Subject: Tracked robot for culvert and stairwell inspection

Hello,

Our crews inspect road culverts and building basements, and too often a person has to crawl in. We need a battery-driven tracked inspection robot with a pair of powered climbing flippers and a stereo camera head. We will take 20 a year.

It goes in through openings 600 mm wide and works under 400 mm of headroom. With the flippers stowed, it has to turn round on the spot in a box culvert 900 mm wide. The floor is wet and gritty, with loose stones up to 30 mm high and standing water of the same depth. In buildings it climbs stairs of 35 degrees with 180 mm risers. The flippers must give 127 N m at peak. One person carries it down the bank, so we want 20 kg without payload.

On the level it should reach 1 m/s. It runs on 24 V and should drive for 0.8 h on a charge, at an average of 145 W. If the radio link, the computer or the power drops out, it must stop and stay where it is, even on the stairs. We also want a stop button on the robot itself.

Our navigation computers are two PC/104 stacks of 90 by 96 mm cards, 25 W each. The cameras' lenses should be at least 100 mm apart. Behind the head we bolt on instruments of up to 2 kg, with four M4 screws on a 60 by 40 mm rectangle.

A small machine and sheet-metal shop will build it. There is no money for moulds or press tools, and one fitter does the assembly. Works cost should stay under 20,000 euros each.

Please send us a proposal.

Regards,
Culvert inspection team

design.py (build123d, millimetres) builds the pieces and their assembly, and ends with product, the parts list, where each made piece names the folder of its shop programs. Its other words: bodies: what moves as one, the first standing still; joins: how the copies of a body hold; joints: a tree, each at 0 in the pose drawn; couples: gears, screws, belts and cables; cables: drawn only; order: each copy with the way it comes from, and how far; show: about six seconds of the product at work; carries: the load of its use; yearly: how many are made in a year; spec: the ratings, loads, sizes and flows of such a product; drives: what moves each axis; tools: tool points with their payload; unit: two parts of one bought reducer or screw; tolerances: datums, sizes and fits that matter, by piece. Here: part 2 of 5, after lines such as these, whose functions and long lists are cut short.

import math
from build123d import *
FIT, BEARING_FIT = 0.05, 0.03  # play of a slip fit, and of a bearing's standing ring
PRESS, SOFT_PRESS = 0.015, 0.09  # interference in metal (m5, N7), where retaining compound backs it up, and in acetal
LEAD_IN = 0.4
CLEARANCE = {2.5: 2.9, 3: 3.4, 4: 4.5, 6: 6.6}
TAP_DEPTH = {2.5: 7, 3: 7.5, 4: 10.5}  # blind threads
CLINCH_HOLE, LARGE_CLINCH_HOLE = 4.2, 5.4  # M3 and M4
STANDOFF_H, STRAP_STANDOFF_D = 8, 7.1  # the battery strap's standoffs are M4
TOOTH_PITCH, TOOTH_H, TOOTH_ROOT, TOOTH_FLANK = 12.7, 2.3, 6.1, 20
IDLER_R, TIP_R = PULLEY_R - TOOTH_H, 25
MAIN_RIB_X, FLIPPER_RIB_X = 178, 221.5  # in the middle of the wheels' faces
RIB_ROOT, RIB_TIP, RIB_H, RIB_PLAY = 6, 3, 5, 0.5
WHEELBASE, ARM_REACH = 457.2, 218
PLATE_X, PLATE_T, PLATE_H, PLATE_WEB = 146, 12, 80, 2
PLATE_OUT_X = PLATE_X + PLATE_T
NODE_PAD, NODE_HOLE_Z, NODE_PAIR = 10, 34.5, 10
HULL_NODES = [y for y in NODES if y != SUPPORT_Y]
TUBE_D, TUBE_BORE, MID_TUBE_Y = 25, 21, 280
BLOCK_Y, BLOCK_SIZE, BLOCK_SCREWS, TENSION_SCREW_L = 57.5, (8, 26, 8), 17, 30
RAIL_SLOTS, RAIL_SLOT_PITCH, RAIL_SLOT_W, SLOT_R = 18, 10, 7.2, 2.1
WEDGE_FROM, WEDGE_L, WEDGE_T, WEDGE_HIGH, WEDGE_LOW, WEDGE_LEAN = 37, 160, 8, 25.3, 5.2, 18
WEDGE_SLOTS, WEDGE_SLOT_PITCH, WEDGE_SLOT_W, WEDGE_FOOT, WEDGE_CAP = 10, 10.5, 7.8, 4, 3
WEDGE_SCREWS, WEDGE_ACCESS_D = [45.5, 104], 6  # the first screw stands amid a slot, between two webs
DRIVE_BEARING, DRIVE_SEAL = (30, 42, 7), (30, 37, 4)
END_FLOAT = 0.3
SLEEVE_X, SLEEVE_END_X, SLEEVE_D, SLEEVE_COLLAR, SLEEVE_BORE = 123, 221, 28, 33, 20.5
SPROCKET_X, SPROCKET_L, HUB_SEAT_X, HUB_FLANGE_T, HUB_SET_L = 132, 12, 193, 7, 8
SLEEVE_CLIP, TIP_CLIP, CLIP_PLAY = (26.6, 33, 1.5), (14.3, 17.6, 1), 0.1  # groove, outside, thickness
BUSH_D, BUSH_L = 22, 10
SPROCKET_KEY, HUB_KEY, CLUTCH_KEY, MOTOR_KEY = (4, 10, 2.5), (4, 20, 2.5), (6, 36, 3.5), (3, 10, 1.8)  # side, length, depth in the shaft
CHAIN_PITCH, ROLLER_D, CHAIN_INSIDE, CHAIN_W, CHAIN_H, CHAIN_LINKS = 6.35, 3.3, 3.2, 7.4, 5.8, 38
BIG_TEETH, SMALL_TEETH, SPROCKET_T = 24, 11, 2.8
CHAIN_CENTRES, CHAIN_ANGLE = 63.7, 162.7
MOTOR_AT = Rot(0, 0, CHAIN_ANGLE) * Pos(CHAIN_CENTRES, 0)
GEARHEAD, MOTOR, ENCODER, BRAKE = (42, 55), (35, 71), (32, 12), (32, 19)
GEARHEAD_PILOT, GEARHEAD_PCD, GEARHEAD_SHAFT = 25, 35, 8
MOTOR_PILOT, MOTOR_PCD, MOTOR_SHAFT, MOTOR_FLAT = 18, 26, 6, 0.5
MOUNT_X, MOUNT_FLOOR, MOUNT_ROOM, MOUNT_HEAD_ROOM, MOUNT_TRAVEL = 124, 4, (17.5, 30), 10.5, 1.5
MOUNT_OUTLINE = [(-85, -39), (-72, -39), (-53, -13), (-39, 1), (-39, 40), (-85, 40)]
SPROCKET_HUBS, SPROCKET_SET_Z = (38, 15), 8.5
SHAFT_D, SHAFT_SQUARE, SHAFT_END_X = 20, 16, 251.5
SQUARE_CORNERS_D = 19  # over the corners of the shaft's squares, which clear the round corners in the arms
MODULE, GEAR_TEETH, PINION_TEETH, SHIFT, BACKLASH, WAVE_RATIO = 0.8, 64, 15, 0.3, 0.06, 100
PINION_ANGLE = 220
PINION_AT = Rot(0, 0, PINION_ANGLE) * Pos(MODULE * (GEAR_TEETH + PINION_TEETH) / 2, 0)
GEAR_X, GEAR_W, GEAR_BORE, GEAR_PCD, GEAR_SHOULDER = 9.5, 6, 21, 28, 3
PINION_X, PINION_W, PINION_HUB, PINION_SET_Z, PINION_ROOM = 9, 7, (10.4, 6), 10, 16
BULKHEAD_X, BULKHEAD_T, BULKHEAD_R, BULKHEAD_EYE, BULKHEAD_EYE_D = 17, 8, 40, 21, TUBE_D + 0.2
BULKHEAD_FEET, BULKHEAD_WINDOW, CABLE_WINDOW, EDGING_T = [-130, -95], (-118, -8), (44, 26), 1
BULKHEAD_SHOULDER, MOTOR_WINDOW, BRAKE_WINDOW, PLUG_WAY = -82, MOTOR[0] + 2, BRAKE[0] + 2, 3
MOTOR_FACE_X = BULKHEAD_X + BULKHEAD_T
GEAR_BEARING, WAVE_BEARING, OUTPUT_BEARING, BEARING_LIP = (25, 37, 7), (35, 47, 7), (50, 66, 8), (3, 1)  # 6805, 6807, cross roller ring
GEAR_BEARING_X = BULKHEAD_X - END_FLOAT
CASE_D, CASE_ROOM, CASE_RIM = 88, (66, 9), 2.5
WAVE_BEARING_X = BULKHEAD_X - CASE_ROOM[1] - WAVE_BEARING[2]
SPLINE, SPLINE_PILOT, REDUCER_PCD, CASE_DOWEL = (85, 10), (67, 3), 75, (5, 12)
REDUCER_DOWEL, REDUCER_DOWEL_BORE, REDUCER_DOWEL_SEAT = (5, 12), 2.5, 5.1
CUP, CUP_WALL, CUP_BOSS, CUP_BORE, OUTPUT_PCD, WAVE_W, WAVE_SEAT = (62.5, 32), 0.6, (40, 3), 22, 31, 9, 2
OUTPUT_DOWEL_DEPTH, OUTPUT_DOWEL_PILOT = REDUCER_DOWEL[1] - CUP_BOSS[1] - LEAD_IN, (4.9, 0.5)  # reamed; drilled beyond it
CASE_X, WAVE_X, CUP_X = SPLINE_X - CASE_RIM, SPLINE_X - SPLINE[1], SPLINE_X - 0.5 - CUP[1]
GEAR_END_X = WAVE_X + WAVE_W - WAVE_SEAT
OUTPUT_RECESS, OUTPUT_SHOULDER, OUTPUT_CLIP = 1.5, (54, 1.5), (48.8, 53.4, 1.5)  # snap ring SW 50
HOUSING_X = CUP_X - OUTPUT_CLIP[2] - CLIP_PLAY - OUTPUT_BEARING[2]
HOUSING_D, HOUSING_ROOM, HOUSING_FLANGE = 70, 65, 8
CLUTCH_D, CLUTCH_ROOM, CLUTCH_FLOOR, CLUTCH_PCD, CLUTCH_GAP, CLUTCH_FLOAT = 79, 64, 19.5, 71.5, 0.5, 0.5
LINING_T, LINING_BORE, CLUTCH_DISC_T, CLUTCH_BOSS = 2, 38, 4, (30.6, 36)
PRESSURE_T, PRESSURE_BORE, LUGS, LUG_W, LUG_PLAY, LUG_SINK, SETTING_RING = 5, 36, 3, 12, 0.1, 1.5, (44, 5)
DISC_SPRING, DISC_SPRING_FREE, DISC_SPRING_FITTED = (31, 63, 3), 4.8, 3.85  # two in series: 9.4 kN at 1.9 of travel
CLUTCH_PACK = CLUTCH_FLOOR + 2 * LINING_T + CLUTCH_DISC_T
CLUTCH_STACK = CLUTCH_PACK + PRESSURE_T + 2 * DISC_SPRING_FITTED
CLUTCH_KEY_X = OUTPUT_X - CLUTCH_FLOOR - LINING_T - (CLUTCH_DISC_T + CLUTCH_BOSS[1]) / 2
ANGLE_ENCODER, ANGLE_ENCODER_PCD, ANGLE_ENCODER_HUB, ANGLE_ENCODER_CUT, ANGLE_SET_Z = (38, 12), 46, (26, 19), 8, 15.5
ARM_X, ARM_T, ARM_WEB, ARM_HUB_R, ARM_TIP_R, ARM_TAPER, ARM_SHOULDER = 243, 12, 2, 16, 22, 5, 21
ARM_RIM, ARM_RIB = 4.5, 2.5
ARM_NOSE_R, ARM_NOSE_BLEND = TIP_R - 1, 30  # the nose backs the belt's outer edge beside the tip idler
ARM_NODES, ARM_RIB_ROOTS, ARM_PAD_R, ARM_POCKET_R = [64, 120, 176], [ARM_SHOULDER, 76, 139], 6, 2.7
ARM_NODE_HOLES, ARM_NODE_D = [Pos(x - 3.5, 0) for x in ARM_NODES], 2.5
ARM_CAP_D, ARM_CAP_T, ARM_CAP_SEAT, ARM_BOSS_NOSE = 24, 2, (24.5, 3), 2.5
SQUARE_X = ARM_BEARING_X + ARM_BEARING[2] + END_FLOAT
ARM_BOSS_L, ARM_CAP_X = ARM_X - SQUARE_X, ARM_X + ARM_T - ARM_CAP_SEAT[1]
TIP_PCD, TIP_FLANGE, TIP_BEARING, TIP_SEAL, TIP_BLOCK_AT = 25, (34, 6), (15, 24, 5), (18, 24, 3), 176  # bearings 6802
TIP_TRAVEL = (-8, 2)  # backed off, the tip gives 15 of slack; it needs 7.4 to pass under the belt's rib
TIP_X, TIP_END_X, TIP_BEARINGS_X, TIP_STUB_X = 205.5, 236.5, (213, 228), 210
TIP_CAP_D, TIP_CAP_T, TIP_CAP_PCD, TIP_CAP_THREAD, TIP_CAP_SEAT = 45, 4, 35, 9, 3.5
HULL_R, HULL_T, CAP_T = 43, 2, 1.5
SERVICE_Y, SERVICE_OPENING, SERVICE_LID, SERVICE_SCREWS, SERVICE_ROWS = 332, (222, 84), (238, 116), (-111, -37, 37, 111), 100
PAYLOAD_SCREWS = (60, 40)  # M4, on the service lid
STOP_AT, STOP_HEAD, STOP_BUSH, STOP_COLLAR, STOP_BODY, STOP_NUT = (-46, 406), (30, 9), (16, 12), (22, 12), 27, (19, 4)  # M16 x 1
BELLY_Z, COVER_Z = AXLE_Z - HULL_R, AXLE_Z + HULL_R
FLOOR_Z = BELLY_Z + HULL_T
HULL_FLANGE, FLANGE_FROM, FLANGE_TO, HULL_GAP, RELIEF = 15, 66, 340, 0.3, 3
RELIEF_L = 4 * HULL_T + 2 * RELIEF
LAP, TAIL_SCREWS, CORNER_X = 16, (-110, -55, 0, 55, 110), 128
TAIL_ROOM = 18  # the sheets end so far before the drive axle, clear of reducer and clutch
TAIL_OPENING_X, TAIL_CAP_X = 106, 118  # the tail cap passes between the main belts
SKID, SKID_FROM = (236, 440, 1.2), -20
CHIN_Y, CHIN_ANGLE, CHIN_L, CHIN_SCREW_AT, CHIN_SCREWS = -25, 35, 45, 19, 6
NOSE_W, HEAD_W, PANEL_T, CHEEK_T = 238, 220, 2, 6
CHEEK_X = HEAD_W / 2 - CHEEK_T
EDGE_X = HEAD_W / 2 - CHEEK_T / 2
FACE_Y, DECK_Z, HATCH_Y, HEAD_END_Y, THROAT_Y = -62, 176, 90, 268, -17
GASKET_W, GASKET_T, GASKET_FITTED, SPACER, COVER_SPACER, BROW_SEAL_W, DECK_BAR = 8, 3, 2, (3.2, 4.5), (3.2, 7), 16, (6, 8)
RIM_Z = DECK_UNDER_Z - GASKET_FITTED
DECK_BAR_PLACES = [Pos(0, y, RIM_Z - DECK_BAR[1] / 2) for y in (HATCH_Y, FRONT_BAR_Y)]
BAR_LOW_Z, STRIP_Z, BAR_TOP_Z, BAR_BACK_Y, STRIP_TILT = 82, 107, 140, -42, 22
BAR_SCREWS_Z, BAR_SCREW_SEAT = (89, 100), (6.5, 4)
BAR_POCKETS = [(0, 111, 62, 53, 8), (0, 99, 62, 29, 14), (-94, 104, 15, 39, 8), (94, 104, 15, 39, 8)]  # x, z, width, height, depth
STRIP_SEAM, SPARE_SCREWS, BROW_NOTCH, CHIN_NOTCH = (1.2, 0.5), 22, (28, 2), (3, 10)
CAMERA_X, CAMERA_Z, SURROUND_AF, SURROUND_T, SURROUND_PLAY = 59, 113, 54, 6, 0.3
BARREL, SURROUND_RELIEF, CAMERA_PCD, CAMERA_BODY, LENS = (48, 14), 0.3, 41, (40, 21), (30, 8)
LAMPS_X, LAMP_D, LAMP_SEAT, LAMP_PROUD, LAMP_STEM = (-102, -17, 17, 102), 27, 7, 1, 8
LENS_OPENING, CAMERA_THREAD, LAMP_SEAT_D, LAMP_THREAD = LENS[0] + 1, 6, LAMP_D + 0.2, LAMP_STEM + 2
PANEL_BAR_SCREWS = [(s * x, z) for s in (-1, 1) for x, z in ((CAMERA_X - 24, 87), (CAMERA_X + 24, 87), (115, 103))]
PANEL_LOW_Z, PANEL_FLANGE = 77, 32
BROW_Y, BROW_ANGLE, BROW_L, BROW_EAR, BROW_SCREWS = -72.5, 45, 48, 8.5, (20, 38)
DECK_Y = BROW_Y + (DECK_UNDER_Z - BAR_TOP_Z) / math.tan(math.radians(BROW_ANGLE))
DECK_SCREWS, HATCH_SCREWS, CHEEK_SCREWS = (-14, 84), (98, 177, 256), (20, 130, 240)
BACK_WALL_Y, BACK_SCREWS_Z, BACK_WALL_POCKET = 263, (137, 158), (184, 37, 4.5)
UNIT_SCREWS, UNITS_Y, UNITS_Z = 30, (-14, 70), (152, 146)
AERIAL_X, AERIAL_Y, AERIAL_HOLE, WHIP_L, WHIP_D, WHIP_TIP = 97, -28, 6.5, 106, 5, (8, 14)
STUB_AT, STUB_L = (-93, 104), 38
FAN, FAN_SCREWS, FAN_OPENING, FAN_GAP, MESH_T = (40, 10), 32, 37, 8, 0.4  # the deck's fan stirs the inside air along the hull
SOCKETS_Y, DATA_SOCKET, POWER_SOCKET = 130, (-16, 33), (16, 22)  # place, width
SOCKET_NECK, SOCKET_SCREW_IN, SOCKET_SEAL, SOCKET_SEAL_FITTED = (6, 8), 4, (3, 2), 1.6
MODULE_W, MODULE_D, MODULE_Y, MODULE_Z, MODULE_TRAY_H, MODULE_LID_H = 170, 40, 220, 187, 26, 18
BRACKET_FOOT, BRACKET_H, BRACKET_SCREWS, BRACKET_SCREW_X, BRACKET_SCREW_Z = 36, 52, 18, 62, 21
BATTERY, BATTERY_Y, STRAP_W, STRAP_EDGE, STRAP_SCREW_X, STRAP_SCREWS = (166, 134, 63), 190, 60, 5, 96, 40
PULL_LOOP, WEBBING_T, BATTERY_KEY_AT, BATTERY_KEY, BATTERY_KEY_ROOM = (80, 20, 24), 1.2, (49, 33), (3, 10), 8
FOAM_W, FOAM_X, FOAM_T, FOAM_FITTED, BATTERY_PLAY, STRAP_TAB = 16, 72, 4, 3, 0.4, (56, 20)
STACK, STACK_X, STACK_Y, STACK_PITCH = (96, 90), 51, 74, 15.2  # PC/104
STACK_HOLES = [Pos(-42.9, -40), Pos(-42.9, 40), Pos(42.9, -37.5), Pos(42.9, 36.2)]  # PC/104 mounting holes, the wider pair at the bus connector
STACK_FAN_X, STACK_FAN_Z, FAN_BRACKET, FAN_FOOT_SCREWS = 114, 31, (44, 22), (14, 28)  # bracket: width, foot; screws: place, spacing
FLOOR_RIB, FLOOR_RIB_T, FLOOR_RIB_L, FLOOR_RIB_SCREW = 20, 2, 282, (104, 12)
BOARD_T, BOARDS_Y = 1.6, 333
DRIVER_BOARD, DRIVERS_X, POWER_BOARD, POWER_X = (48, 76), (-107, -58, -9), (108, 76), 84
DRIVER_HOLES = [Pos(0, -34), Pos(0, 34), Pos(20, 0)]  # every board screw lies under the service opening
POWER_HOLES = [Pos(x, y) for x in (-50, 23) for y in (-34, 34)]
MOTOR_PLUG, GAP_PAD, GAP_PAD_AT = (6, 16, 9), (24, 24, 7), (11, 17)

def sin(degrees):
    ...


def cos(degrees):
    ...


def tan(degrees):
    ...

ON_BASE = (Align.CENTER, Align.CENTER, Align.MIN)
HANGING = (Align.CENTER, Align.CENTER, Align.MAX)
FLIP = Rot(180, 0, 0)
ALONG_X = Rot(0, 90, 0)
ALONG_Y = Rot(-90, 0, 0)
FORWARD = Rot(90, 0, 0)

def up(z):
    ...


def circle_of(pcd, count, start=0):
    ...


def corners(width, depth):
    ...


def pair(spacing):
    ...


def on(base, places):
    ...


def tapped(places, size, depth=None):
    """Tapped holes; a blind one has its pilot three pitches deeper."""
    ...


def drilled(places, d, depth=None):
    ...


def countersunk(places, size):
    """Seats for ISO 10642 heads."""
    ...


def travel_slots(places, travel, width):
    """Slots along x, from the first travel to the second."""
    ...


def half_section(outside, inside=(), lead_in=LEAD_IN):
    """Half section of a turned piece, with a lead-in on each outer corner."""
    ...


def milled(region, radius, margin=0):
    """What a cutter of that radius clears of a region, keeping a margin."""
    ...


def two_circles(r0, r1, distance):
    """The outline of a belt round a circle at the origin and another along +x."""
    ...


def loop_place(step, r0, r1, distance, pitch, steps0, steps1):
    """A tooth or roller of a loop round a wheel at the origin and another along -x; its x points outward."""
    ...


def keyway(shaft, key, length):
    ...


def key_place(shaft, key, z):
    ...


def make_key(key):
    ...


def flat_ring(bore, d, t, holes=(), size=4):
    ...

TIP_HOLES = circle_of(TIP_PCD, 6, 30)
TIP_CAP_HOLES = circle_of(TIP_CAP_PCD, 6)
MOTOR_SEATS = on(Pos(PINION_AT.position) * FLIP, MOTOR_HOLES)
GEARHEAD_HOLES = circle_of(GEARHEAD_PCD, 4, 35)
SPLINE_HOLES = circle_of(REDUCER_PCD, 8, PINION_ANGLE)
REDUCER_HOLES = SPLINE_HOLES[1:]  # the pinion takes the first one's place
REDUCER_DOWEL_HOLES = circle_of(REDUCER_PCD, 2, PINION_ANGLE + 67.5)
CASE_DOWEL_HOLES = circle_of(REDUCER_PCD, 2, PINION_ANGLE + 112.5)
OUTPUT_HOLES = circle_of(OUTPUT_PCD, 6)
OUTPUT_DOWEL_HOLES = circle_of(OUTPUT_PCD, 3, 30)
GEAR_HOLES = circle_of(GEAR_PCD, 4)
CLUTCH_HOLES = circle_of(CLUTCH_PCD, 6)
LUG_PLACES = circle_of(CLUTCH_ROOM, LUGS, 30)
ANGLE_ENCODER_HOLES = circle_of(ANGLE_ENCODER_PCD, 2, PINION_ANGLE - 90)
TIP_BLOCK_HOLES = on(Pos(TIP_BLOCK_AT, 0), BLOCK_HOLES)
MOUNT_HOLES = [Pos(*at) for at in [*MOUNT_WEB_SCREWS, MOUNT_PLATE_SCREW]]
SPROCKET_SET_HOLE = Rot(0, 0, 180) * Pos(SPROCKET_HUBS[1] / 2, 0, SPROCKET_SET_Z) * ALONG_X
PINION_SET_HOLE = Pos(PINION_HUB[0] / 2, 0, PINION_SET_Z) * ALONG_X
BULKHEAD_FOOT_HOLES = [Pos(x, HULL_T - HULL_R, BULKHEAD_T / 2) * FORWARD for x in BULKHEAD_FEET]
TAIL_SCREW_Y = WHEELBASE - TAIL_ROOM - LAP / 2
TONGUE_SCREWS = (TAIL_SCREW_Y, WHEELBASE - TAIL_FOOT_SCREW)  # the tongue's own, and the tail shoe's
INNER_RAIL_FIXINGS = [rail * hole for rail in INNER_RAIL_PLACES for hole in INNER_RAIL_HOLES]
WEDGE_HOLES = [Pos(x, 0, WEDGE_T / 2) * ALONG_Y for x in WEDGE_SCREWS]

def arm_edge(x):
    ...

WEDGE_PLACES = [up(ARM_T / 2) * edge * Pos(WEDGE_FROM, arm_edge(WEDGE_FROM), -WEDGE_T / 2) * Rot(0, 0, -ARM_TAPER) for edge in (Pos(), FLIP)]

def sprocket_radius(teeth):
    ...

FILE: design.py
def sprocket(teeth, hub_d, bore, key, first_seat=0, set_screw=False):
    radius, seat = sprocket_radius(teeth), ROLLER_D / 2 + 0.1
    tips = round(CHAIN_PITCH * (0.55 + 1 / tan(180 / teeth)), 1)
    flank = 20 + 90 / teeth
    a = (-seat * sin(flank), seat * cos(flank))
    b = (a[0] + 3.5 * cos(flank), a[1] + 3.5 * sin(flank))
    with BuildPart() as wheel:
        revolve(half_section([(tips, SPROCKET_T), (hub_d, SPROCKET_L - SPROCKET_T)], [(bore, SPROCKET_L)]), Axis.Z)
        with BuildSketch(), PolarLocations(radius, teeth, first_seat):
            Circle(seat)
            Polygon((a[0], -a[1]), (b[0], -b[1]), b, a, align=None)
        extrude(amount=SPROCKET_T, mode=Mode.SUBTRACT)
        keyway(bore, key, SPROCKET_L)
        if set_screw:
            drilled([SPROCKET_SET_HOLE], 3, hub_d / 2)  # M3
    return wheel.part


def make_sleeve_sprocket():
    return sprocket(BIG_TEETH, SPROCKET_HUBS[0], SLEEVE_D, SPROCKET_KEY, CHAIN_ANGLE - 180)


def make_motor_sprocket():
    return sprocket(SMALL_TEETH, SPROCKET_HUBS[1], GEARHEAD_SHAFT, MOTOR_KEY, set_screw=True)


def make_chain():
    big, small = sprocket_radius(BIG_TEETH), sprocket_radius(SMALL_TEETH)
    pins = [loop_place(k, big, small, CHAIN_CENTRES, CHAIN_PITCH, BIG_TEETH, SMALL_TEETH).position for k in range(CHAIN_LINKS)]
    links = [Pos((a + b) / 2) * Rot(0, 0, math.degrees(math.atan2(b.Y - a.Y, b.X - a.X))) for a, b in zip(pins, pins[1:] + pins[:1])]
    plate = (CHAIN_W - CHAIN_INSIDE) / 2 - 0.5
    with BuildPart() as chain:
        with BuildSketch(Plane.XY.offset(CHAIN_INSIDE / 2), Plane.XY.offset(-CHAIN_INSIDE / 2 - plate)):
            with Locations(*pins):
                Circle(CHAIN_H / 2)
            with Locations(*links):
                Rectangle(CHAIN_PITCH, 0.7 * CHAIN_H)
        extrude(amount=plate)
        with Locations(*pins):
            Cylinder(ROLLER_D / 2, CHAIN_W)
    return chain.part


def make_motor_mount():
    room = up(MOUNT_FLOOR) * Rot(0, 0, CHAIN_ANGLE) * two_circles(MOUNT_ROOM[1], MOUNT_ROOM[0], CHAIN_CENTRES)
    height, seats = PLATE_X - MOUNT_X, on(Pos(MOTOR_AT.position) * up(MOUNT_FLOOR), GEARHEAD_HOLES)
    with BuildPart() as mount:
        with BuildSketch() as outline:
            Polygon(*MOUNT_OUTLINE, align=None)
            fillet(outline.vertices(), 5)
        extrude(amount=height)
        extrude(room, height, dir=(0, 0, 1), mode=Mode.SUBTRACT)
        drilled([MOTOR_AT], GEARHEAD_PILOT)
        with Locations(*seats):
            Cylinder(MOUNT_HEAD_ROOM / 2, height, align=ON_BASE, mode=Mode.SUBTRACT)
        countersunk(seats, 4)
        tapped(on(up(height), MOUNT_HOLES), 4, TAP_DEPTH[4])
    return mount.part


def make_motor_case(stages, shaft, pilot, holes, size):
    """Hangs under its mounting face, the holding brake last; the keyed plugs for power, encoder and brake are on the encoder's side."""
    with BuildPart() as case:
        Cylinder((pilot - FIT) / 2, 2, align=ON_BASE)
        z = 0
        for d, length in stages:
            with Locations(up(z)):
                Cylinder(d / 2, length, align=HANGING)
            z -= length
        with Locations(up(z)):
            Cylinder(BRAKE[0] / 2, BRAKE[1], align=HANGING)
        chamfer(case.edges().sort_by(Axis.Z)[0], 1)
        with Locations(Pos(-ENCODER[0] / 2, 0, z + ENCODER[1] / 2 + 1)):
            Box(*MOTOR_PLUG)
        drilled([Pos()], shaft + FIT, 12)
        drilled(holes, size, 2 * size)
    return case.part


def make_gearmotor_shaft():
    length = SPROCKET_X + SPROCKET_L - MOUNT_X
    key = key_place(GEARHEAD_SHAFT, MOTOR_KEY, length - SPROCKET_L / 2) * make_key(MOTOR_KEY)
    with BuildPart() as shaft:
        with Locations(up(length)):
            Cylinder((GEARHEAD_SHAFT - 0.02) / 2, length + 12, align=HANGING)
        add(key)
    return shaft.part


# ---------------------------------------------------------------- Flipper drive

def make_flipper_rotor():
    length = MOTOR_FACE_X - PINION_X
    with BuildPart() as shaft:
        with Locations(up(length)):
            Cylinder((MOTOR_SHAFT - 0.02) / 2, length + 12, align=HANGING)
            with Locations((MOTOR_SHAFT - MOTOR_FLAT, 0)):
                Box(MOTOR_SHAFT, MOTOR_SHAFT, 14, align=HANGING, mode=Mode.SUBTRACT)
    return shaft.part


def gear_tip_d(teeth, shift):
    return MODULE * (teeth + 2 + 2 * shift)


def tooth_gaps(teeth, shift):
    """The gaps of an involute gear at 20 degrees, with a tooth on +x."""
    pitch_r = MODULE * teeth / 2
    base, root, tip = pitch_r * cos(20), pitch_r + MODULE * (shift - 1.25), gear_tip_d(teeth, shift) / 2 + 0.2

    def involute(r):
        angle = math.acos(min(base / r, 1))
        return math.tan(angle) - angle

    def flank(r, side):
        half = (MODULE * (math.pi / 2 - 2 * shift * tan(20)) + BACKLASH) / 2 / pitch_r + involute(r) - involute(pitch_r)
        return r * math.cos(half), side * r * math.sin(half)
    start = max(base, root)
    with BuildSketch() as gap:
        with BuildLine():
            for side in (-1, 1):
                ThreePointArc(flank(start, side), flank((start + tip) / 2, side), flank(tip, side))
                if root < base:
                    Line(flank(root, side), flank(start, side))
            Line(flank(root, -1), flank(root, 1))
            Line(flank(tip, -1), flank(tip, 1))
        make_face()
    with BuildSketch() as gaps, PolarLocations(0, teeth, 180 / teeth):
        add(gap.sketch)
    return gaps.sketch


def make_spur_gear():
    """The reducer's hollow input shaft: a journal on each side of the teeth, and the wave generator on its end."""
    big, small, shoulder = WAVE_BEARING[0], GEAR_BEARING[0], WAVE_BEARING_X + WAVE_BEARING[2]
    outside = [(big + PRESS, shoulder - GEAR_END_X), (big + GEAR_SHOULDER, GEAR_X - shoulder), (gear_tip_d(GEAR_TEETH, -SHIFT), GEAR_W),
               (small + GEAR_SHOULDER, GEAR_BEARING_X - GEAR_X - GEAR_W), (small + PRESS, GEAR_BEARING[2])]
    gaps = up(GEAR_X - GEAR_END_X) * tooth_gaps(GEAR_TEETH, -SHIFT)
    with BuildPart() as gear:
        revolve(half_section(outside, [(GEAR_BORE, sum(length for _, length in outside))], 0.3), Axis.Z)
        extrude(gaps, GEAR_W, dir=(0, 0, 1), mode=Mode.SUBTRACT)
        tapped(on(FLIP, GEAR_HOLES), 3, TAP_DEPTH[3])
    return gear.part


def make_pinion():
    with BuildPart() as pinion:
        revolve(half_section([(gear_tip_d(PINION_TEETH, SHIFT), PINION_W), PINION_HUB], [(MOTOR_SHAFT, PINION_W + PINION_HUB[1])], 0.3), Axis.Z)
        extrude(tooth_gaps(PINION_TEETH, SHIFT), PINION_W, dir=(0, 0, 1), mode=Mode.SUBTRACT)
        drilled([PINION_SET_HOLE], 3, PINION_HUB[0] / 2)  # M3
    return pinion.part


def make_bulkhead():
    """Carries the flipper motor and the gear case, and leads their torque into the middle tube and the belly.
    Both track motors pass through it."""
    eye = MID_TUBE_Y - WHEELBASE
    arm = Rot(0, 0, 180) * two_circles(BULKHEAD_R, BULKHEAD_EYE, -eye)
    sole, crown, toe, slope = HULL_T - HULL_R, HULL_R - HULL_T - HULL_GAP, BULKHEAD_FEET[0] - 10, 25
    motor = MOTOR_AT.position
    with BuildPart() as bulkhead:
        with BuildSketch() as outline:
            add(arm)
            Polygon((toe - slope, sole + slope), (toe, sole), (0, sole), (0, crown), (BULKHEAD_SHOULDER, crown), (BULKHEAD_SHOULDER - slope, crown - slope), align=None)
            Circle(CASE_D / 2)
            fillet(outline.vertices().filter_by_position(Axis.X, eye + 1, -1), 6)
            with Locations((motor.X - PLUG_WAY / 2, motor.Y)):
                SlotCenterToCenter(PLUG_WAY, MOTOR_WINDOW, mode=Mode.SUBTRACT)
            with Locations(BULKHEAD_WINDOW):
                SlotOverall(*CABLE_WINDOW, mode=Mode.SUBTRACT)
        extrude(amount=BULKHEAD_T, dir=(0, 0, 1))
        with Locations(FLIP):
            CounterBoreHole((GEAR_BEARING[1] - BEARING_LIP[0]) / 2, (GEAR_BEARING[1] + BEARING_FIT) / 2, GEAR_BEARING[2])
        drilled([Pos(motor.X, -motor.Y)], BRAKE_WINDOW)
        drilled([Pos(eye, 0)], BULKHEAD_EYE_D)
        drilled([PINION_AT], MOTOR_PILOT)
        countersunk(MOTOR_SEATS, 3)
        drilled(REDUCER_HOLES, CLEARANCE[4])
        drilled(CASE_DOWEL_HOLES, CASE_DOWEL[0])
        tapped(ANGLE_ENCODER_HOLES, 2.5)
        tapped(BULKHEAD_FOOT_HOLES, 4, TAP_DEPTH[4])
    return bulkhead.part


def make_gear_case():
    """Its rim centres the circular spline on the wave generator's bearing; two dowels in the bulkhead hold the spur stage's centre distance."""
    height = BULKHEAD_X - CASE_X
    with BuildPart() as case:
        revolve(half_section([(CASE_D, height)], [(SPLINE[0] + BEARING_FIT, CASE_RIM), (WAVE_BEARING[1] - BEARING_LIP[0], BEARING_LIP[1]),
                                                  (WAVE_BEARING[1] + BEARING_FIT, WAVE_BEARING[2]), CASE_ROOM], 0.3), Axis.Z)
        drilled([PINION_AT * up(height)], PINION_ROOM, CASE_ROOM[1])
        drilled(REDUCER_HOLES, CLEARANCE[4])
        drilled(CASE_DOWEL_HOLES, CASE_DOWEL[0])
        drilled(REDUCER_DOWEL_HOLES, REDUCER_DOWEL_SEAT)
    return case.part


def make_output_housing():
    """Sits on the circular spline's pilot, encloses the flexspline and holds the output bearing."""
    length, pilot = WAVE_X - HOUSING_X, SPLINE_PILOT[1] + END_FLOAT
    with BuildPart() as housing:
        revolve(half_section([(HOUSING_D, length - HOUSING_FLANGE), (SPLINE[0], HOUSING_FLANGE)],
                             [(OUTPUT_BEARING[1] + BEARING_FIT, OUTPUT_BEARING[2]), (OUTPUT_BEARING[1] - BEARING_LIP[0], BEARING_LIP[1]),
                              (HOUSING_ROOM, length - OUTPUT_BEARING[2] - BEARING_LIP[1] - pilot), (SPLINE_PILOT[0] + BEARING_FIT, pilot)], 0.3), Axis.Z)
        tapped(REDUCER_HOLES, 4)
    return housing.part


def make_circular_spline():
    with BuildPart() as spline:
        revolve(half_section([SPLINE_PILOT, SPLINE], [(CUP[0] + 0.1, SPLINE_PILOT[1] + SPLINE[1])]), Axis.Z)
        drilled(SPLINE_HOLES, CLEARANCE[4])
        drilled(REDUCER_DOWEL_HOLES, REDUCER_DOWEL[0])
    return spline.part


def make_flexspline():
    proud = CUP_BOSS[1] - CUP_WALL
    with BuildPart() as cup:
        revolve(half_section([(CUP_BOSS[0], proud), (CUP[0], CUP[1] - proud)], [(CUP_BORE, CUP_BOSS[1]), (CUP[0] - 2 * CUP_WALL, CUP[1] - CUP_BOSS[1])], 0.3), Axis.Z)
        drilled(on(FLIP, OUTPUT_HOLES), CLEARANCE[4])
        drilled(on(FLIP, OUTPUT_DOWEL_HOLES), REDUCER_DOWEL[0])
    return cup.part


def make_wave_generator():
    """The cam with its flexible bearing, drawn round."""
    with BuildPart() as wave:
        revolve(half_section([(CUP[0] - 2 * CUP_WALL - 0.1, WAVE_W)], [(CUP_BORE, WAVE_W - WAVE_SEAT), (WAVE_BEARING[0] + BEARING_FIT, WAVE_SEAT)]), Axis.Z)
        drilled(GEAR_HOLES, CLEARANCE[3])
    return wave.part


def make_clutch_body():
    """The reducer's output: screwed and dowelled to the flexspline, it runs in the output bearing, and a bush centres it on the cross shaft.
    The slots in its wall drive the pressure plate."""
    height, seat = CLUTCH_STACK - CLUTCH_GAP, OUTPUT_BEARING[0] + PRESS
    journal = [(seat, OUTPUT_RECESS), (OUTPUT_CLIP[0], OUTPUT_CLIP[2] + CLIP_PLAY), (seat, OUTPUT_BEARING[2]), OUTPUT_SHOULDER]
    pins = on(up(OUTPUT_RECESS), [hole * FLIP for hole in OUTPUT_DOWEL_HOLES])
    with BuildPart() as body:
        revolve(half_section([*journal, (CLUTCH_D, height - sum(length for _, length in journal))],
                             [(CUP_BOSS[0] + BEARING_FIT, OUTPUT_RECESS), (BUSH_D, CLUTCH_FLOOR - OUTPUT_RECESS), (CLUTCH_ROOM, height - CLUTCH_FLOOR)]), Axis.Z)
        with Locations(*on(up(CLUTCH_PACK - LUG_SINK), LUG_PLACES)):
            Box(2 * LUG_W, LUG_W, height, align=ON_BASE, mode=Mode.SUBTRACT)
        tapped(on(up(OUTPUT_RECESS) * FLIP, OUTPUT_HOLES), 4, TAP_DEPTH[4])
        drilled(pins, REDUCER_DOWEL_SEAT, OUTPUT_DOWEL_DEPTH)
        drilled(pins, OUTPUT_DOWEL_PILOT[0], OUTPUT_DOWEL_DEPTH + OUTPUT_DOWEL_PILOT[1])
        tapped(on(up(height), CLUTCH_HOLES), 4, TAP_DEPTH[4])
    return body.part


def make_clutch_hub():
    """Slides on its key, so that its disc lies evenly between the linings."""
    length = CLUTCH_DISC_T + CLUTCH_BOSS[1]
    with BuildPart() as hub:
        revolve(half_section([(CLUTCH_ROOM - 2 * CLUTCH_FLOAT, CLUTCH_DISC_T), CLUTCH_BOSS], [(SHAFT_D, length)]), Axis.Z)
        keyway(SHAFT_D, CLUTCH_KEY, length)
    return hub.part


def make_clutch_lining():
    return flat_ring(LINING_BORE, CLUTCH_ROOM - 0.4, LINING_T)


def make_pressure_plate():
    """Its rim stands back far enough for the fillets of its lugs to clear the body."""
    rim = CLUTCH_ROOM / 2 - CLUTCH_FLOAT
    with BuildPart() as plate:
        with BuildSketch() as outline:
            Circle(rim)
            with Locations(*LUG_PLACES):
                RectangleRounded(LUG_W + 2, LUG_W - LUG_PLAY, 1)
            fillet([v for v in outline.vertices() if abs(Vector(v).length - rim) < 0.01 and abs(v.Y) > 1], 1.1)
            Circle(PRESSURE_BORE / 2, mode=Mode.SUBTRACT)
        extrude(amount=PRESSURE_T)
    return plate.part


def make_disc_spring():
    """As fitted, standing on its outer edge."""
    bore, d, t = DISC_SPRING
    with BuildPart() as spring:
        with BuildSketch(Plane.XZ):
            Polygon((d / 2, 0), (d / 2, t), (bore / 2, DISC_SPRING_FITTED), (bore / 2, DISC_SPRING_FITTED - t), align=None)
        revolve(axis=Axis.Z)
    return spring.part


def make_setting_ring():
    """On the bench its screws are turned in evenly until a torque wrench on the shaft's square slips at 145 N m.
    In the robot, with the tail cap off, a spanner reaches each hexagon head as the flippers bring it to the back.
    0.1 mm of wear costs 7 N m; hard down on the body it gives 180 N m, which the reducer still bears."""
    bore, t = SETTING_RING
    with BuildPart() as ring:
        revolve(half_section([(CLUTCH_D, t)], [(bore, t)]), Axis.Z)
        drilled(CLUTCH_HOLES, CLEARANCE[4])
    return ring.part

def make_angle_encoder():
    """The read head; it is open toward the flipper motor."""
    with BuildPart() as encoder:
        with BuildSketch():
            SlotCenterToCenter(ANGLE_ENCODER_PCD, 8, rotation=PINION_ANGLE - 90)
        extrude(amount=2)
        Cylinder(ANGLE_ENCODER[0] / 2, ANGLE_ENCODER[1], align=ON_BASE)
        drilled([Pos()], ANGLE_ENCODER_HUB[0] + 2 * CLUTCH_FLOAT)
        split(bisect_by=Plane(Rot(0, 0, PINION_ANGLE) * Pos(ANGLE_ENCODER_CUT, 0) * ALONG_X), keep=Keep.BOTTOM)
        drilled(ANGLE_ENCODER_HOLES, CLEARANCE[2.5])
    return encoder.part


def make_encoder_hub():
    d, length = ANGLE_ENCODER_HUB
    with BuildPart() as hub:
        revolve(half_section([(d, length)], [(SHAFT_D, length)]), Axis.Z)
        drilled([Pos(d / 2, 0, ANGLE_SET_Z) * ALONG_X], 3, d / 2)
    return hub.part


def make_cross_shaft():
    bar = SHAFT_D - 0.02  # ground bar, g6
    with BuildPart() as shaft:
        Cylinder(bar / 2, 2 * SQUARE_X)
        chamfer(shaft.edges().filter_by(GeomType.CIRCLE), (bar - SQUARE_CORNERS_D) / 2)  # leads the bushes and bearings on
        Cylinder(SQUARE_CORNERS_D / 2, 2 * SHAFT_END_X)
        rims = shaft.edges().sort_by(Axis.Z)
        chamfer([rims[0], rims[-1]], LEAD_IN)
        with BuildSketch(up(SQUARE_X), FLIP * up(SQUARE_X)):
            Rectangle(2 * SHAFT_D, 2 * SHAFT_D)
            Rectangle(SHAFT_SQUARE - FIT, SHAFT_SQUARE - FIT, mode=Mode.SUBTRACT)
        extrude(amount=ARM_BOSS_L + ARM_T, mode=Mode.SUBTRACT)
        with BuildSketch(key_place(SHAFT_D, CLUTCH_KEY, CLUTCH_KEY_X)):
            SlotOverall(CLUTCH_KEY[1], CLUTCH_KEY[0] - PRESS)  # P9
        extrude(amount=CLUTCH_KEY[0], mode=Mode.SUBTRACT)
        tapped([up(SHAFT_END_X), FLIP * up(SHAFT_END_X)], 4, TAP_DEPTH[4])
    return shaft.part


# ---------------------------------------------------------------- Flipper arms

def arm_pockets():
    """Cells between the herringbone ribs."""
    def rim(x):
        return x, arm_edge(x) - ARM_RIM + margin
    margin = ARM_RIB / 2
    ribs = [((0, 0), (-8, 8))] + [((node, 0), rim(root)) for node, root in zip(ARM_NODES, ARM_RIB_ROOTS)] + [((ARM_REACH - 5, 0), rim(ARM_REACH - 5))]
    pads = [Circle(ARM_HUB_R - margin), Pos(ARM_REACH + TIP_TRAVEL[0], 0) * Circle(ARM_TIP_R - margin)]
    pads += [Pos(WEDGE_FROM, arm_edge(WEDGE_FROM)) * Rot(0, 0, -ARM_TAPER) * Pos(x, -ARM_RIM) * Circle(ARM_PAD_R - margin) for x in WEDGE_SCREWS]
    pads += [Pos(TIP_BLOCK_AT, 0) * SlotCenterToCenter(BLOCK_SCREWS, BLOCK_SIZE[0] - ARM_RIB, rotation=90)]
    cells = [(Polygon(a, c, d, b, align=None) - pads).faces().sort_by(SortBy.AREA)[-1] for (a, b), (c, d) in zip(ribs, ribs[1:])]
    upper = Sketch() + [milled(cell, ARM_POCKET_R, margin)[0] for cell in cells]
    return upper + mirror(upper, Plane.XZ)


def make_arm_plate():
    """Deep enough that 150 N in each span of the belt turns the tip idler by less than a quarter of a degree."""
    pockets = up(ARM_WEB) * arm_pockets()
    shoulder = Vector(ARM_SHOULDER, arm_edge(ARM_SHOULDER))
    touch = math.degrees(math.atan2(shoulder.Y, shoulder.X) + math.acos(ARM_HUB_R / shoulder.length))
    heel = (ARM_HUB_R * cos(touch), ARM_HUB_R * sin(touch))
    toe = (ARM_REACH + ARM_TIP_R * sin(ARM_TAPER), ARM_TIP_R * cos(ARM_TAPER))
    with BuildPart() as arm:
        with BuildSketch() as outline:
            with BuildLine():
                FilletPolyline(heel, shoulder, toe, radius=5)
                mirror(about=Plane.XZ)
                ThreePointArc(heel, (-ARM_HUB_R, 0), (heel[0], -heel[1]))
                ThreePointArc(toe, (ARM_REACH + ARM_TIP_R, 0), (toe[0], -toe[1]))
            make_face()
            with Locations((ARM_REACH, 0)):
                Circle(ARM_NOSE_R)
            fillet(outline.vertices().filter_by_position(Axis.X, ARM_REACH - ARM_NOSE_R, ARM_REACH), ARM_NOSE_BLEND)
            travel_slots(on(Pos(ARM_REACH, 0), TIP_HOLES), TIP_TRAVEL, CLEARANCE[3])
        extrude(amount=ARM_T, dir=(0, 0, 1))
        Cylinder(DRIVE_SEAL[0] / 2, ARM_BOSS_L, align=HANGING)  # the hub's seal runs on it, and its nose faces the bearing's inner ring
        chamfer(arm.edges().sort_by(Axis.Z)[0], ARM_BOSS_NOSE)
        with BuildSketch():
            RectangleRounded(SHAFT_SQUARE, SHAFT_SQUARE, ARM_POCKET_R)
        extrude(amount=ARM_T, both=True, mode=Mode.SUBTRACT)
        drilled([up(ARM_T)], *ARM_CAP_SEAT)
        extrude(pockets, ARM_T, dir=(0, 0, 1), mode=Mode.SUBTRACT)
        drilled(ARM_NODE_HOLES, ARM_NODE_D)
        tapped(TIP_BLOCK_HOLES, 3)
        tapped([rail * hole for rail in WEDGE_PLACES for hole in WEDGE_HOLES], 3, TAP_DEPTH[3])
    return arm.part


def make_wedge_rail():
    lean = tan(WEDGE_LEAN)
    top = [(WEDGE_L, WEDGE_LOW), (-lean * WEDGE_HIGH, WEDGE_HIGH)]
    with BuildSketch() as slots:
        with Locations(*[(3 + k * WEDGE_SLOT_PITCH - lean * WEDGE_FOOT, WEDGE_FOOT) for k in range(WEDGE_SLOTS)]):
            Polygon((0, 0), (WEDGE_SLOT_W, 0), (WEDGE_SLOT_W - lean * WEDGE_HIGH, WEDGE_HIGH), top[1], align=None)
        Polygon((top[1][0], 0), (WEDGE_L, 0), *[(x, y - WEDGE_CAP) for x, y in top], align=None, mode=Mode.INTERSECT)
        fillet(slots.vertices(), SLOT_R)
    with BuildPart() as rail:
        with BuildSketch() as outline:
            Polygon((0, 0), (WEDGE_L, 0), *top, align=None)
            fillet(outline.vertices(), 1.5)
            add(slots.sketch, mode=Mode.SUBTRACT)
        extrude(amount=WEDGE_T)
        with Locations(*on(Pos(0, WEDGE_HIGH), WEDGE_HOLES)):
            CounterBoreHole(CLEARANCE[3] / 2, WEDGE_ACCESS_D / 2, WEDGE_HIGH - WEDGE_FOOT)
    return rail.part


def make_arm_cap():
    return flat_ring(CLEARANCE[4], ARM_CAP_D, ARM_CAP_T)


def make_tip_holder():
    journal, groove = TIP_BEARING[0] - BEARING_FIT, TIP_CLIP[2] + CLIP_PLAY
    shoulder = TIP_BEARINGS_X[1] + TIP_BEARING[2]
    with BuildPart() as holder:
        revolve(half_section([(journal, TIP_BEARINGS_X[0] - groove - TIP_STUB_X), (TIP_CLIP[0], groove), (journal, shoulder - TIP_BEARINGS_X[0]),
                              (TIP_SEAL[0], ARM_X - TIP_FLANGE[1] - shoulder), TIP_FLANGE]), Axis.Z)
        tapped(TIP_HOLES, 3)
    return holder.part


def make_tip_idler():
    seat, rib = TIP_BEARING[1] - SOFT_PRESS, TIP_BEARINGS_X[0] + TIP_BEARING[2]
    with BuildPart() as idler:
        revolve(half_section([(2 * TIP_R, TIP_CAP_SEAT + TIP_END_X - TIP_X)],
                             [(TIP_CAP_D + 0.3, TIP_CAP_SEAT), (seat, rib - TIP_X), (seat - 3, TIP_BEARINGS_X[1] - rib), (seat, TIP_END_X - TIP_BEARINGS_X[1])]), Axis.Z)
        with BuildSketch(Plane.XZ), Locations((TIP_R + TOOTH_H, TIP_CAP_SEAT + FLIPPER_RIB_X - TIP_X)):
            narrow, wide, depth = RIB_TIP / 2 + RIB_PLAY, RIB_ROOT / 2 + RIB_PLAY, RIB_H + RIB_PLAY
            Polygon((-depth, -narrow), (0, -wide), (0, wide), (-depth, narrow), align=None)
        revolve(axis=Axis.Z, mode=Mode.SUBTRACT)
        tapped(on(up(TIP_CAP_SEAT) * FLIP, TIP_CAP_HOLES), 3, TIP_CAP_THREAD)
    return idler.part


def make_tip_cap():
    """Closes the tip idler on a bead of sealant, and is the pad that faces the arm support."""
    with BuildPart() as cap:
        Cylinder(TIP_CAP_D / 2, TIP_CAP_T, align=ON_BASE)
        countersunk(on(up(TIP_CAP_T), TIP_CAP_HOLES), 3)
    return cap.part


# ---------------------------------------------------------------- Hull (drawn with the robot's own x, y and z)

def bent(plane, points, t):
    """Section of a bent sheet whose middle runs through points; the inside radius is one thickness."""
    with BuildSketch(plane) as section:
        with BuildLine():
            FilletPolyline(*points, radius=1.5 * t)
        trace(line_width=t)
    return section.sketch


CHIN = Pos(0, CHIN_Y, BELLY_Z) * Rot(180 - CHIN_ANGLE, 0, 0)  # on the chin's outer face: y runs up it, z points out
CHIN_HOLES = [CHIN * Pos(EDGE_X * (2 * k / (CHIN_SCREWS - 1) - 1), CHIN_SCREW_AT) for k in range(CHIN_SCREWS)]
BROW = Pos(0, BROW_Y, BAR_TOP_Z) * Rot(BROW_ANGLE, 0, 0)  # on the brow's inner face
BROW_HOLES = [Pos(0, s) * hole for s in BROW_SCREWS for hole in pair(2 * EDGE_X)]
STRIP = Pos(0, FACE_Y, STRIP_Z) * Rot(90 + STRIP_TILT, 0, 0)  # on the lamp strip's face
STRIP_H = (BAR_TOP_Z - STRIP_Z) / cos(STRIP_TILT)
LAMP_PLACES = [STRIP * Pos(x, STRIP_H / 2, -LAMP_SEAT) for x in LAMPS_X]
CAMERA_PLACES = on(Pos(0, BAR_BACK_Y, CAMERA_Z) * ALONG_Y, pair(2 * CAMERA_X))
CAMERA_HOLES = circle_of(CAMERA_PCD, 4, 45)
BAR_FRONT_Y = FACE_Y + PANEL_T
BAR_HOLES = [Pos(0, BAR_FRONT_Y, z) * FORWARD * hole for z in BAR_SCREWS_Z for hole in pair(2 * EDGE_X)]
PANEL_BAR_HOLES = [Pos(x, FACE_Y, z) * FORWARD for x, z in PANEL_BAR_SCREWS]
PANEL_HOLES = PANEL_BAR_HOLES + on(Pos(0, FACE_Y, PANEL_LOW_Z) * FORWARD, pair(2 * EDGE_X))
PANEL_MIDDLE = Pos(0, FACE_Y, PANEL_LOW_Z) * FORWARD  # a spare fixing, closed by its screw
SPARE_HOLES = [Pos(x, BAR_FRONT_Y, CAMERA_Z + SPARE_SCREWS) * FORWARD * hole for x in (-CAMERA_X, CAMERA_X) for hole in pair(2 * SPARE_SCREWS)]  # for lens hoods
DECK_HOLES, HATCH_HOLES, CHEEK_HOLES = ([Pos(0, y) * hole for y in ys for hole in pair(2 * EDGE_X)] for ys in (DECK_SCREWS, HATCH_SCREWS, CHEEK_SCREWS))
FLANGE_HOLES = [Pos(side * PLATE_X, y + d, HULL_R - NODE_HOLE_Z) * Rot(0, 90 * side, 0) for side in (-1, 1) for y in HULL_NODES for d in (-NODE_PAIR / 2, NODE_PAIR / 2)]
TAIL_HOLES = [Pos(x, TAIL_SCREW_Y) for x in TAIL_SCREWS]
TONGUE_HOLES, SHOE_FIXINGS = (on(Pos(0, y) * FLIP, pair(PLATE_X + PLATE_OUT_X)) for y in TONGUE_SCREWS)
RELIEF_PLACES = [Pos(0, y) * side for y in (FLANGE_FROM - RELIEF / 2, FLANGE_TO + RELIEF / 2) for side in circle_of(2 * PLATE_X, 2)]
SERVICE_HOLES = [Pos(x, side * SERVICE_ROWS / 2) for side in (-1, 1) for x in SERVICE_SCREWS]
PAYLOAD_HOLES = corners(*PAYLOAD_SCREWS)
FAN_HOLES = corners(FAN_SCREWS, FAN_SCREWS)
CORNER_HOLES = on(Pos(0, LAP / 2), pair(2 * CORNER_X))
STRAP_HOLES = corners(2 * STRAP_SCREW_X, STRAP_SCREWS)
STRAP_FIXINGS = on(Pos(0, BATTERY_Y), STRAP_HOLES)
BATTERY_KEY_HOLE = Pos(0, BATTERY_Y) * Pos(*BATTERY_KEY_AT)
STACK_PLACES = on(Pos(0, STACK_Y), pair(2 * STACK_X))
COMPUTER_HOLES = [stack * hole for stack in STACK_PLACES for hole in STACK_HOLES]
FLOOR_RIB_PLACES = [Pos(0, BATTERY_Y) * Rot(0, 0, turn) * Pos(0, -BATTERY[1] / 2 - BATTERY_PLAY - FLOOR_RIB_T) for turn in (0, 180)]
FLOOR_RIB_HOLES = on(Pos(0, FLOOR_RIB_SCREW[1]), pair(2 * FLOOR_RIB_SCREW[0]))
RIB_FIXINGS = [rib * hole for rib in FLOOR_RIB_PLACES for hole in FLOOR_RIB_HOLES]
FAN_BRACKET_AT, FAN_SEAT = Pos(STACK_FAN_X, STACK_Y), up(STACK_FAN_Z) * ALONG_X
FAN_FOOT_HOLES = on(Pos(FAN_FOOT_SCREWS[0], 0) * Rot(0, 0, 90), pair(FAN_FOOT_SCREWS[1]))
DECK_SOCKET_PLACES = [Pos(x, SOCKETS_Y) for x, _ in (DATA_SOCKET, POWER_SOCKET)]
DECK_SOCKET_TAPS = [pair(width - 2 * SOCKET_SCREW_IN) for _, width in (DATA_SOCKET, POWER_SOCKET)]
DECK_SOCKET_HOLES = [place * hole for place, holes in zip(DECK_SOCKET_PLACES, DECK_SOCKET_TAPS) for hole in holes]
BULKHEAD_HOLES = [Pos(BULKHEAD_X + BULKHEAD_T / 2, WHEELBASE + y) for y in BULKHEAD_FEET]
BRACKET_HOLES = on(Pos(0, MODULE_Y), corners(2 * BRACKET_SCREW_X, BRACKET_SCREWS))
SOCKET_PLACES = [Pos(AERIAL_X, AERIAL_Y), Pos(-AERIAL_X, AERIAL_Y), Pos(*STUB_AT)]
BAR_ORIGIN = Pos(0, BAR_BACK_Y, CAMERA_Z)
PANEL_ORIGIN = Pos(0, FACE_Y, STRIP_Z)
BOARD_HOLES = [Pos(x, BOARDS_Y) * hole for x in DRIVERS_X for hole in DRIVER_HOLES] + on(Pos(POWER_X, BOARDS_Y), POWER_HOLES)


def chin_z(y, inside):
    """Height at y of the plane that lies so far inside the chin's outer face."""
    return BELLY_Z + (CHIN_Y - y) * tan(CHIN_ANGLE) + inside / cos(CHIN_ANGLE)


def hull_sheet():
    """What the belly tray and the top cover share: a floor between the axles, two flanges for the side plates,
    and two tongues that are rolled round the plates' ends, to close the tail inside the belts."""
    side = PLATE_X - HULL_T / 2
    channel = bent(Plane.XZ.offset(-FLANGE_FROM), [(-side, HULL_FLANGE), (-side, HULL_T / 2), (side, HULL_T / 2), (side, HULL_FLANGE)], HULL_T)
    tongue = Pos(0, WHEELBASE, HULL_R) * half_drum(HULL_R - HULL_T, HULL_T, TAIL_ROOM + LAP, PLATE_OUT_X - TAIL_OPENING_X)
    with BuildPart() as sheet:
        with Locations(*pair(PLATE_OUT_X + TAIL_OPENING_X)):
            add(tongue)
        split(bisect_by=Plane((0, WHEELBASE, HULL_R), z_dir=(0, HULL_GAP / 2, HULL_R)), keep=Keep.BOTTOM)
        with BuildSketch():
            Rectangle(2 * (PLATE_X - HULL_GAP), WHEELBASE - TAIL_ROOM, align=(Align.CENTER, Align.MIN))
            with Locations((0, (FLANGE_FROM + FLANGE_TO) / 2)), Locations(*pair(2 * PLATE_X)):
                Rectangle(4 * HULL_T, FLANGE_TO - FLANGE_FROM, mode=Mode.SUBTRACT)
                with GridLocations(0, FLANGE_TO - FLANGE_FROM + RELIEF, 1, 2):
                    SlotOverall(RELIEF_L, RELIEF, mode=Mode.SUBTRACT)
        extrude(amount=HULL_T)
        extrude(channel, FLANGE_TO - FLANGE_FROM, dir=(0, 1, 0))
        drilled(FLANGE_HOLES, CLINCH_HOLE, 2 * HULL_T)
        drilled(TAIL_HOLES, CLINCH_HOLE)
        drilled(CORNER_HOLES + TONGUE_HOLES + SHOE_FIXINGS, CLEARANCE[3])
    return sheet.part


def make_belly_tray():
    sheet, down = hull_sheet(), up(-BELLY_Z)
    knee = CHIN_Y + HULL_T / 2 * tan(CHIN_ANGLE / 2)
    chin = bent(Plane.YZ, [(0, HULL_T / 2), (knee, HULL_T / 2), (knee - CHIN_L * cos(CHIN_ANGLE), HULL_T / 2 + CHIN_L * sin(CHIN_ANGLE))], HULL_T)
    with BuildPart() as tray:
        add(sheet)
        extrude(chin, NOSE_W / 2, both=True)
        with Locations(down * CHIN * Pos(0, CHIN_L)):
            Box(CHIN_NOTCH[0], 2 * CHIN_NOTCH[1], 4 * HULL_T, mode=Mode.SUBTRACT)
        drilled(on(down, CHIN_HOLES), CLEARANCE[3], 2 * HULL_T)
        drilled([BATTERY_KEY_HOLE], BATTERY_KEY[0])
        drilled(BOARD_HOLES + INNER_RAIL_FIXINGS, CLINCH_HOLE)
        drilled(STRAP_FIXINGS, STRAP_STANDOFF_D)
        drilled(COMPUTER_HOLES + RIB_FIXINGS + on(FAN_BRACKET_AT, FAN_FOOT_HOLES), CLEARANCE[3])
        drilled(BULKHEAD_HOLES, CLEARANCE[4])
    return tray.part


def make_skid_plate():
    """Takes the stones between the belts. It is bonded all over with epoxy, so that it bends with the tray as one plate, and screwed through."""
    with BuildPart() as plate:
        with BuildSketch(), Locations((0, SKID_FROM + SKID[1] / 2)):
            RectangleRounded(*SKID[:2], 10)
        extrude(amount=SKID[2])
        drilled(COMPUTER_HOLES + RIB_FIXINGS, CLEARANCE[3])
        drilled(BULKHEAD_HOLES, CLEARANCE[4])
    return plate.part


def make_floor_rib():
    """An angle, bonded and screwed across the tray. The two of them are also the battery's cradle, and keep it off the warm floor."""
    with BuildPart() as rib:
        with BuildSketch(Plane.YZ):
            Rectangle(FLOOR_RIB, FLOOR_RIB_T, align=Align.MIN)
            Rectangle(FLOOR_RIB_T, FLOOR_RIB, align=Align.MIN)
        extrude(amount=FLOOR_RIB_L / 2, both=True)
        drilled(FLOOR_RIB_HOLES, CLEARANCE[3])
    return rib.part


def make_top_cover():
    sheet = hull_sheet()
    with BuildPart() as cover:
        add(sheet)
        with BuildSketch():
            RectangleRounded(2 * CHEEK_X - 6, 2 * BACK_WALL_Y - CHEEK_T, 6)
            with Locations((0, SERVICE_Y)):
                RectangleRounded(*SERVICE_OPENING, 6)
        extrude(amount=HULL_T, mode=Mode.SUBTRACT)
        drilled(CHEEK_HOLES, CLEARANCE[3])
        drilled(on(Pos(0, SERVICE_Y), SERVICE_HOLES), CLINCH_HOLE)
        drilled([Pos(-STOP_AT[0], STOP_AT[1])], STOP_BUSH[0] + 0.2)  # the cover is drawn upside down
    return cover.part


def make_relief_plug():
    """The sealant that fills a bend relief, up to the top of the bend."""
    with BuildPart() as plug:
        with BuildSketch():
            SlotOverall(RELIEF_L, RELIEF)
            split(bisect_by=Plane.YZ, keep=Keep.BOTTOM)
        extrude(amount=2 * HULL_T)
    return plug.part


def make_service_lid():
    """Opens the bay of boards, fuses and plugs; it lifts out between the belts. The payload is screwed to it, inside the flippers' sweep."""
    with BuildPart() as lid:
        with BuildSketch():
            RectangleRounded(*SERVICE_LID, 6)
        extrude(amount=HULL_T)
        drilled(SERVICE_HOLES, CLEARANCE[3])
        drilled(PAYLOAD_HOLES, LARGE_CLINCH_HOLE)
    return lid.part


def make_service_gasket():
    with BuildPart() as gasket:
        with BuildSketch():
            RectangleRounded(*SERVICE_LID, 6)
            RectangleRounded(*SERVICE_OPENING, 6, mode=Mode.SUBTRACT)
        extrude(amount=GASKET_T)
        drilled(SERVICE_HOLES, COVER_SPACER[1])
    return gasket.part


def half_drum(radius, t, lap, width):
    """Half a drum about x that bulges toward +y, with a flat lap above and below."""
    with BuildPart() as drum:
        with BuildSketch(Plane.YZ), Locations((-lap, 0)):
            SlotCenterToCenter(2 * lap, 2 * (radius + t))
            SlotCenterToCenter(2 * lap, 2 * radius, mode=Mode.SUBTRACT)
            Rectangle(4 * radius, 4 * radius, align=(Align.MAX, Align.CENTER), mode=Mode.SUBTRACT)
        extrude(amount=width / 2, both=True)
    return drum.part


def make_tail_cap():
    """Draws off backward between the belts, for the clutch screws and the chains; it lies on its gasket over both sheets and their tongues."""
    drum = half_drum(HULL_R + GASKET_FITTED, CAP_T, TAIL_ROOM + LAP, 2 * TAIL_CAP_X)
    with BuildPart() as cap:
        add(drum)
        drilled(on(Pos(0, -WHEELBASE), TAIL_HOLES), CLEARANCE[3])
    return cap.part


def make_tail_gasket():
    """An L, drawn at its free thickness; two of them, butted and bonded, close the frame."""
    drum = half_drum(HULL_R, GASKET_T, TAIL_ROOM + LAP, 2 * TAIL_CAP_X)
    with BuildPart() as gasket:
        add(drum)
        with Locations((TAIL_OPENING_X, -TAIL_ROOM, -2 * HULL_R)):
            Box(3 * PLATE_X, 4 * HULL_R, 4 * HULL_R, align=(Align.MAX, Align.MIN, Align.MIN), mode=Mode.SUBTRACT)
        with Locations((0, -TAIL_ROOM, 0)):  # the curved leg ends against the other gasket's straight one
            Box(3 * PLATE_X, 4 * HULL_R, 4 * HULL_R, align=(Align.CENTER, Align.MAX, Align.MIN), mode=Mode.SUBTRACT)
        drilled(on(Pos(0, -WHEELBASE), TAIL_HOLES), COVER_SPACER[1])
    return gasket.part


def make_corner_cap():
    drum = half_drum(HULL_R - HULL_T - CAP_T, CAP_T, LAP, 2 * (PLATE_X - HULL_GAP - CORNER_X))
    with BuildPart() as cap:
        add(drum)
        drilled([Pos(0, -LAP / 2)], CLINCH_HOLE)
    return cap.part


# ---------------------------------------------------------------- Sensor head

CHEEK_EDGE_HOLES = [*[Pos(0, y, RIM_Z) for y in DECK_SCREWS + HATCH_SCREWS], *[Pos(0, y, COVER_Z) * FLIP for y in CHEEK_SCREWS],
                    *[BROW * Pos(0, s) for s in BROW_SCREWS], *[Pos(0, BAR_BACK_Y, z) * FORWARD for z in BAR_SCREWS_Z],
                    Pos(0, BAR_FRONT_Y, PANEL_LOW_Z) * FORWARD, CHIN * Pos(0, CHIN_SCREW_AT, -HULL_T)]
CHEEK_SIDE_HOLES = [*[Pos(CHEEK_T / 2, BACK_WALL_Y, z) * ALONG_X for z in BACK_SCREWS_Z], *[bar * Pos(CHEEK_T / 2, 0) * ALONG_X for bar in DECK_BAR_PLACES],
                    *[Pos(CHEEK_T / 2, y + d, z) * ALONG_X for y, z in zip(UNITS_Y, UNITS_Z) for d in (-UNIT_SCREWS / 2, UNIT_SCREWS / 2)]]
DECK_BAR_HOLES = [Rot(0, 0, turn) * Pos(CHEEK_X, 0) * ALONG_X for turn in (0, 180)]
BACK_WALL_HOLES = [Rot(0, 0, turn) * Pos(CHEEK_X, 0, z - COVER_Z) * ALONG_X for z in BACK_SCREWS_Z for turn in (0, 180)]


def make_cheek():
    chin_end = CHIN_Y + (HULL_T / cos(CHIN_ANGLE) - HULL_T - HULL_GAP) / tan(CHIN_ANGLE)
    over_bar, under_bar = BAR_TOP_Z + HULL_GAP, BAR_LOW_Z - HULL_GAP
    outline = [(HEAD_END_Y, COVER_Z), (HEAD_END_Y, RIM_Z), (DECK_Y - GASKET_FITTED / tan(BROW_ANGLE), RIM_Z),
               (BROW_Y + 4, BAR_TOP_Z + 4 * tan(BROW_ANGLE)), (BROW_Y + 4, over_bar),
               (BAR_BACK_Y, over_bar), (BAR_BACK_Y, under_bar), (BAR_FRONT_Y, under_bar), (BAR_FRONT_Y, chin_z(BAR_FRONT_Y, HULL_T)),
               (chin_end, FLOOR_Z + HULL_GAP), (-TUBE_D / 2 - HULL_GAP, FLOOR_Z + HULL_GAP),
               (THROAT_Y, COVER_Z - 22), (-HULL_GAP, COVER_Z - 6), (-HULL_GAP, COVER_Z)]
    with BuildPart() as cheek:
        with BuildSketch(Plane.YZ):
            Polygon(*outline, align=None)
        extrude(amount=CHEEK_T / 2, both=True)
        tapped(CHEEK_EDGE_HOLES, 3, TAP_DEPTH[3])
        drilled(CHEEK_SIDE_HOLES, CLEARANCE[3])
    return cheek.part


def make_back_wall():
    with BuildPart() as wall:
        Box(2 * CHEEK_X, CHEEK_T, RIM_Z - COVER_Z, align=ON_BASE)
        with BuildSketch(Plane.XZ.offset(CHEEK_T / 2)), Locations((0, (RIM_Z - COVER_Z) / 2)):
            RectangleRounded(*BACK_WALL_POCKET[:2], 6.5)
        extrude(amount=-BACK_WALL_POCKET[2], mode=Mode.SUBTRACT)
        tapped(BACK_WALL_HOLES, 3, TAP_DEPTH[3])
    return wall.part


def make_camera_bar():
    """One stiff bar carries both cameras; its lamp strip looks down at the ground ahead."""
    own = BAR_ORIGIN.inverse()
    nose = FACE_Y - STRIP_H * sin(STRIP_TILT)
    depth = BAR_BACK_Y - BAR_FRONT_Y
    with BuildPart() as bar:
        with BuildSketch(own * Plane.YZ.location):
            Polygon((BAR_BACK_Y, BAR_LOW_Z), (BAR_BACK_Y, BAR_TOP_Z), (nose, BAR_TOP_Z), (FACE_Y, STRIP_Z), (BAR_FRONT_Y, STRIP_Z), (BAR_FRONT_Y, BAR_LOW_Z), align=None)
        extrude(amount=NOSE_W / 2, both=True)
        for x, z, width, height, deep in BAR_POCKETS:
            with BuildSketch(Plane.XZ), Locations((x, z - CAMERA_Z)):
                RectangleRounded(width, height, 6.5)
            extrude(amount=deep, mode=Mode.SUBTRACT)
        with Locations(*[own * camera * up(-depth) * FLIP for camera in CAMERA_PLACES]):
            Box(SURROUND_AF + SURROUND_PLAY, 2 * SURROUND_AF, depth, align=ON_BASE, mode=Mode.SUBTRACT)
            CounterBoreHole(LENS_OPENING / 2, BARREL[0] / 2, BARREL[1])
        drilled([own * camera * hole for camera in CAMERA_PLACES for hole in CAMERA_HOLES], CLEARANCE[3])
        with Locations(*on(own, LAMP_PLACES)):
            Cylinder(LAMP_SEAT_D / 2, 2 * LAMP_SEAT, align=ON_BASE, mode=Mode.SUBTRACT)
            Hole(3, LAMP_THREAD)  # M6
            Hole(2.5)
        with Locations(*on(own, BAR_HOLES)):
            CounterBoreHole(CLEARANCE[3] / 2, BAR_SCREW_SEAT[0] / 2, BAR_SCREW_SEAT[1])
        with Locations(own * STRIP * Pos(0, STRIP_H / 2)):
            Box(STRIP_SEAM[0], STRIP_H + 1, 2 * STRIP_SEAM[1], mode=Mode.SUBTRACT)
        tapped([own * hole * up(-PANEL_T) for hole in PANEL_BAR_HOLES] + on(own, SPARE_HOLES), 3, TAP_DEPTH[3])
    return bar.part
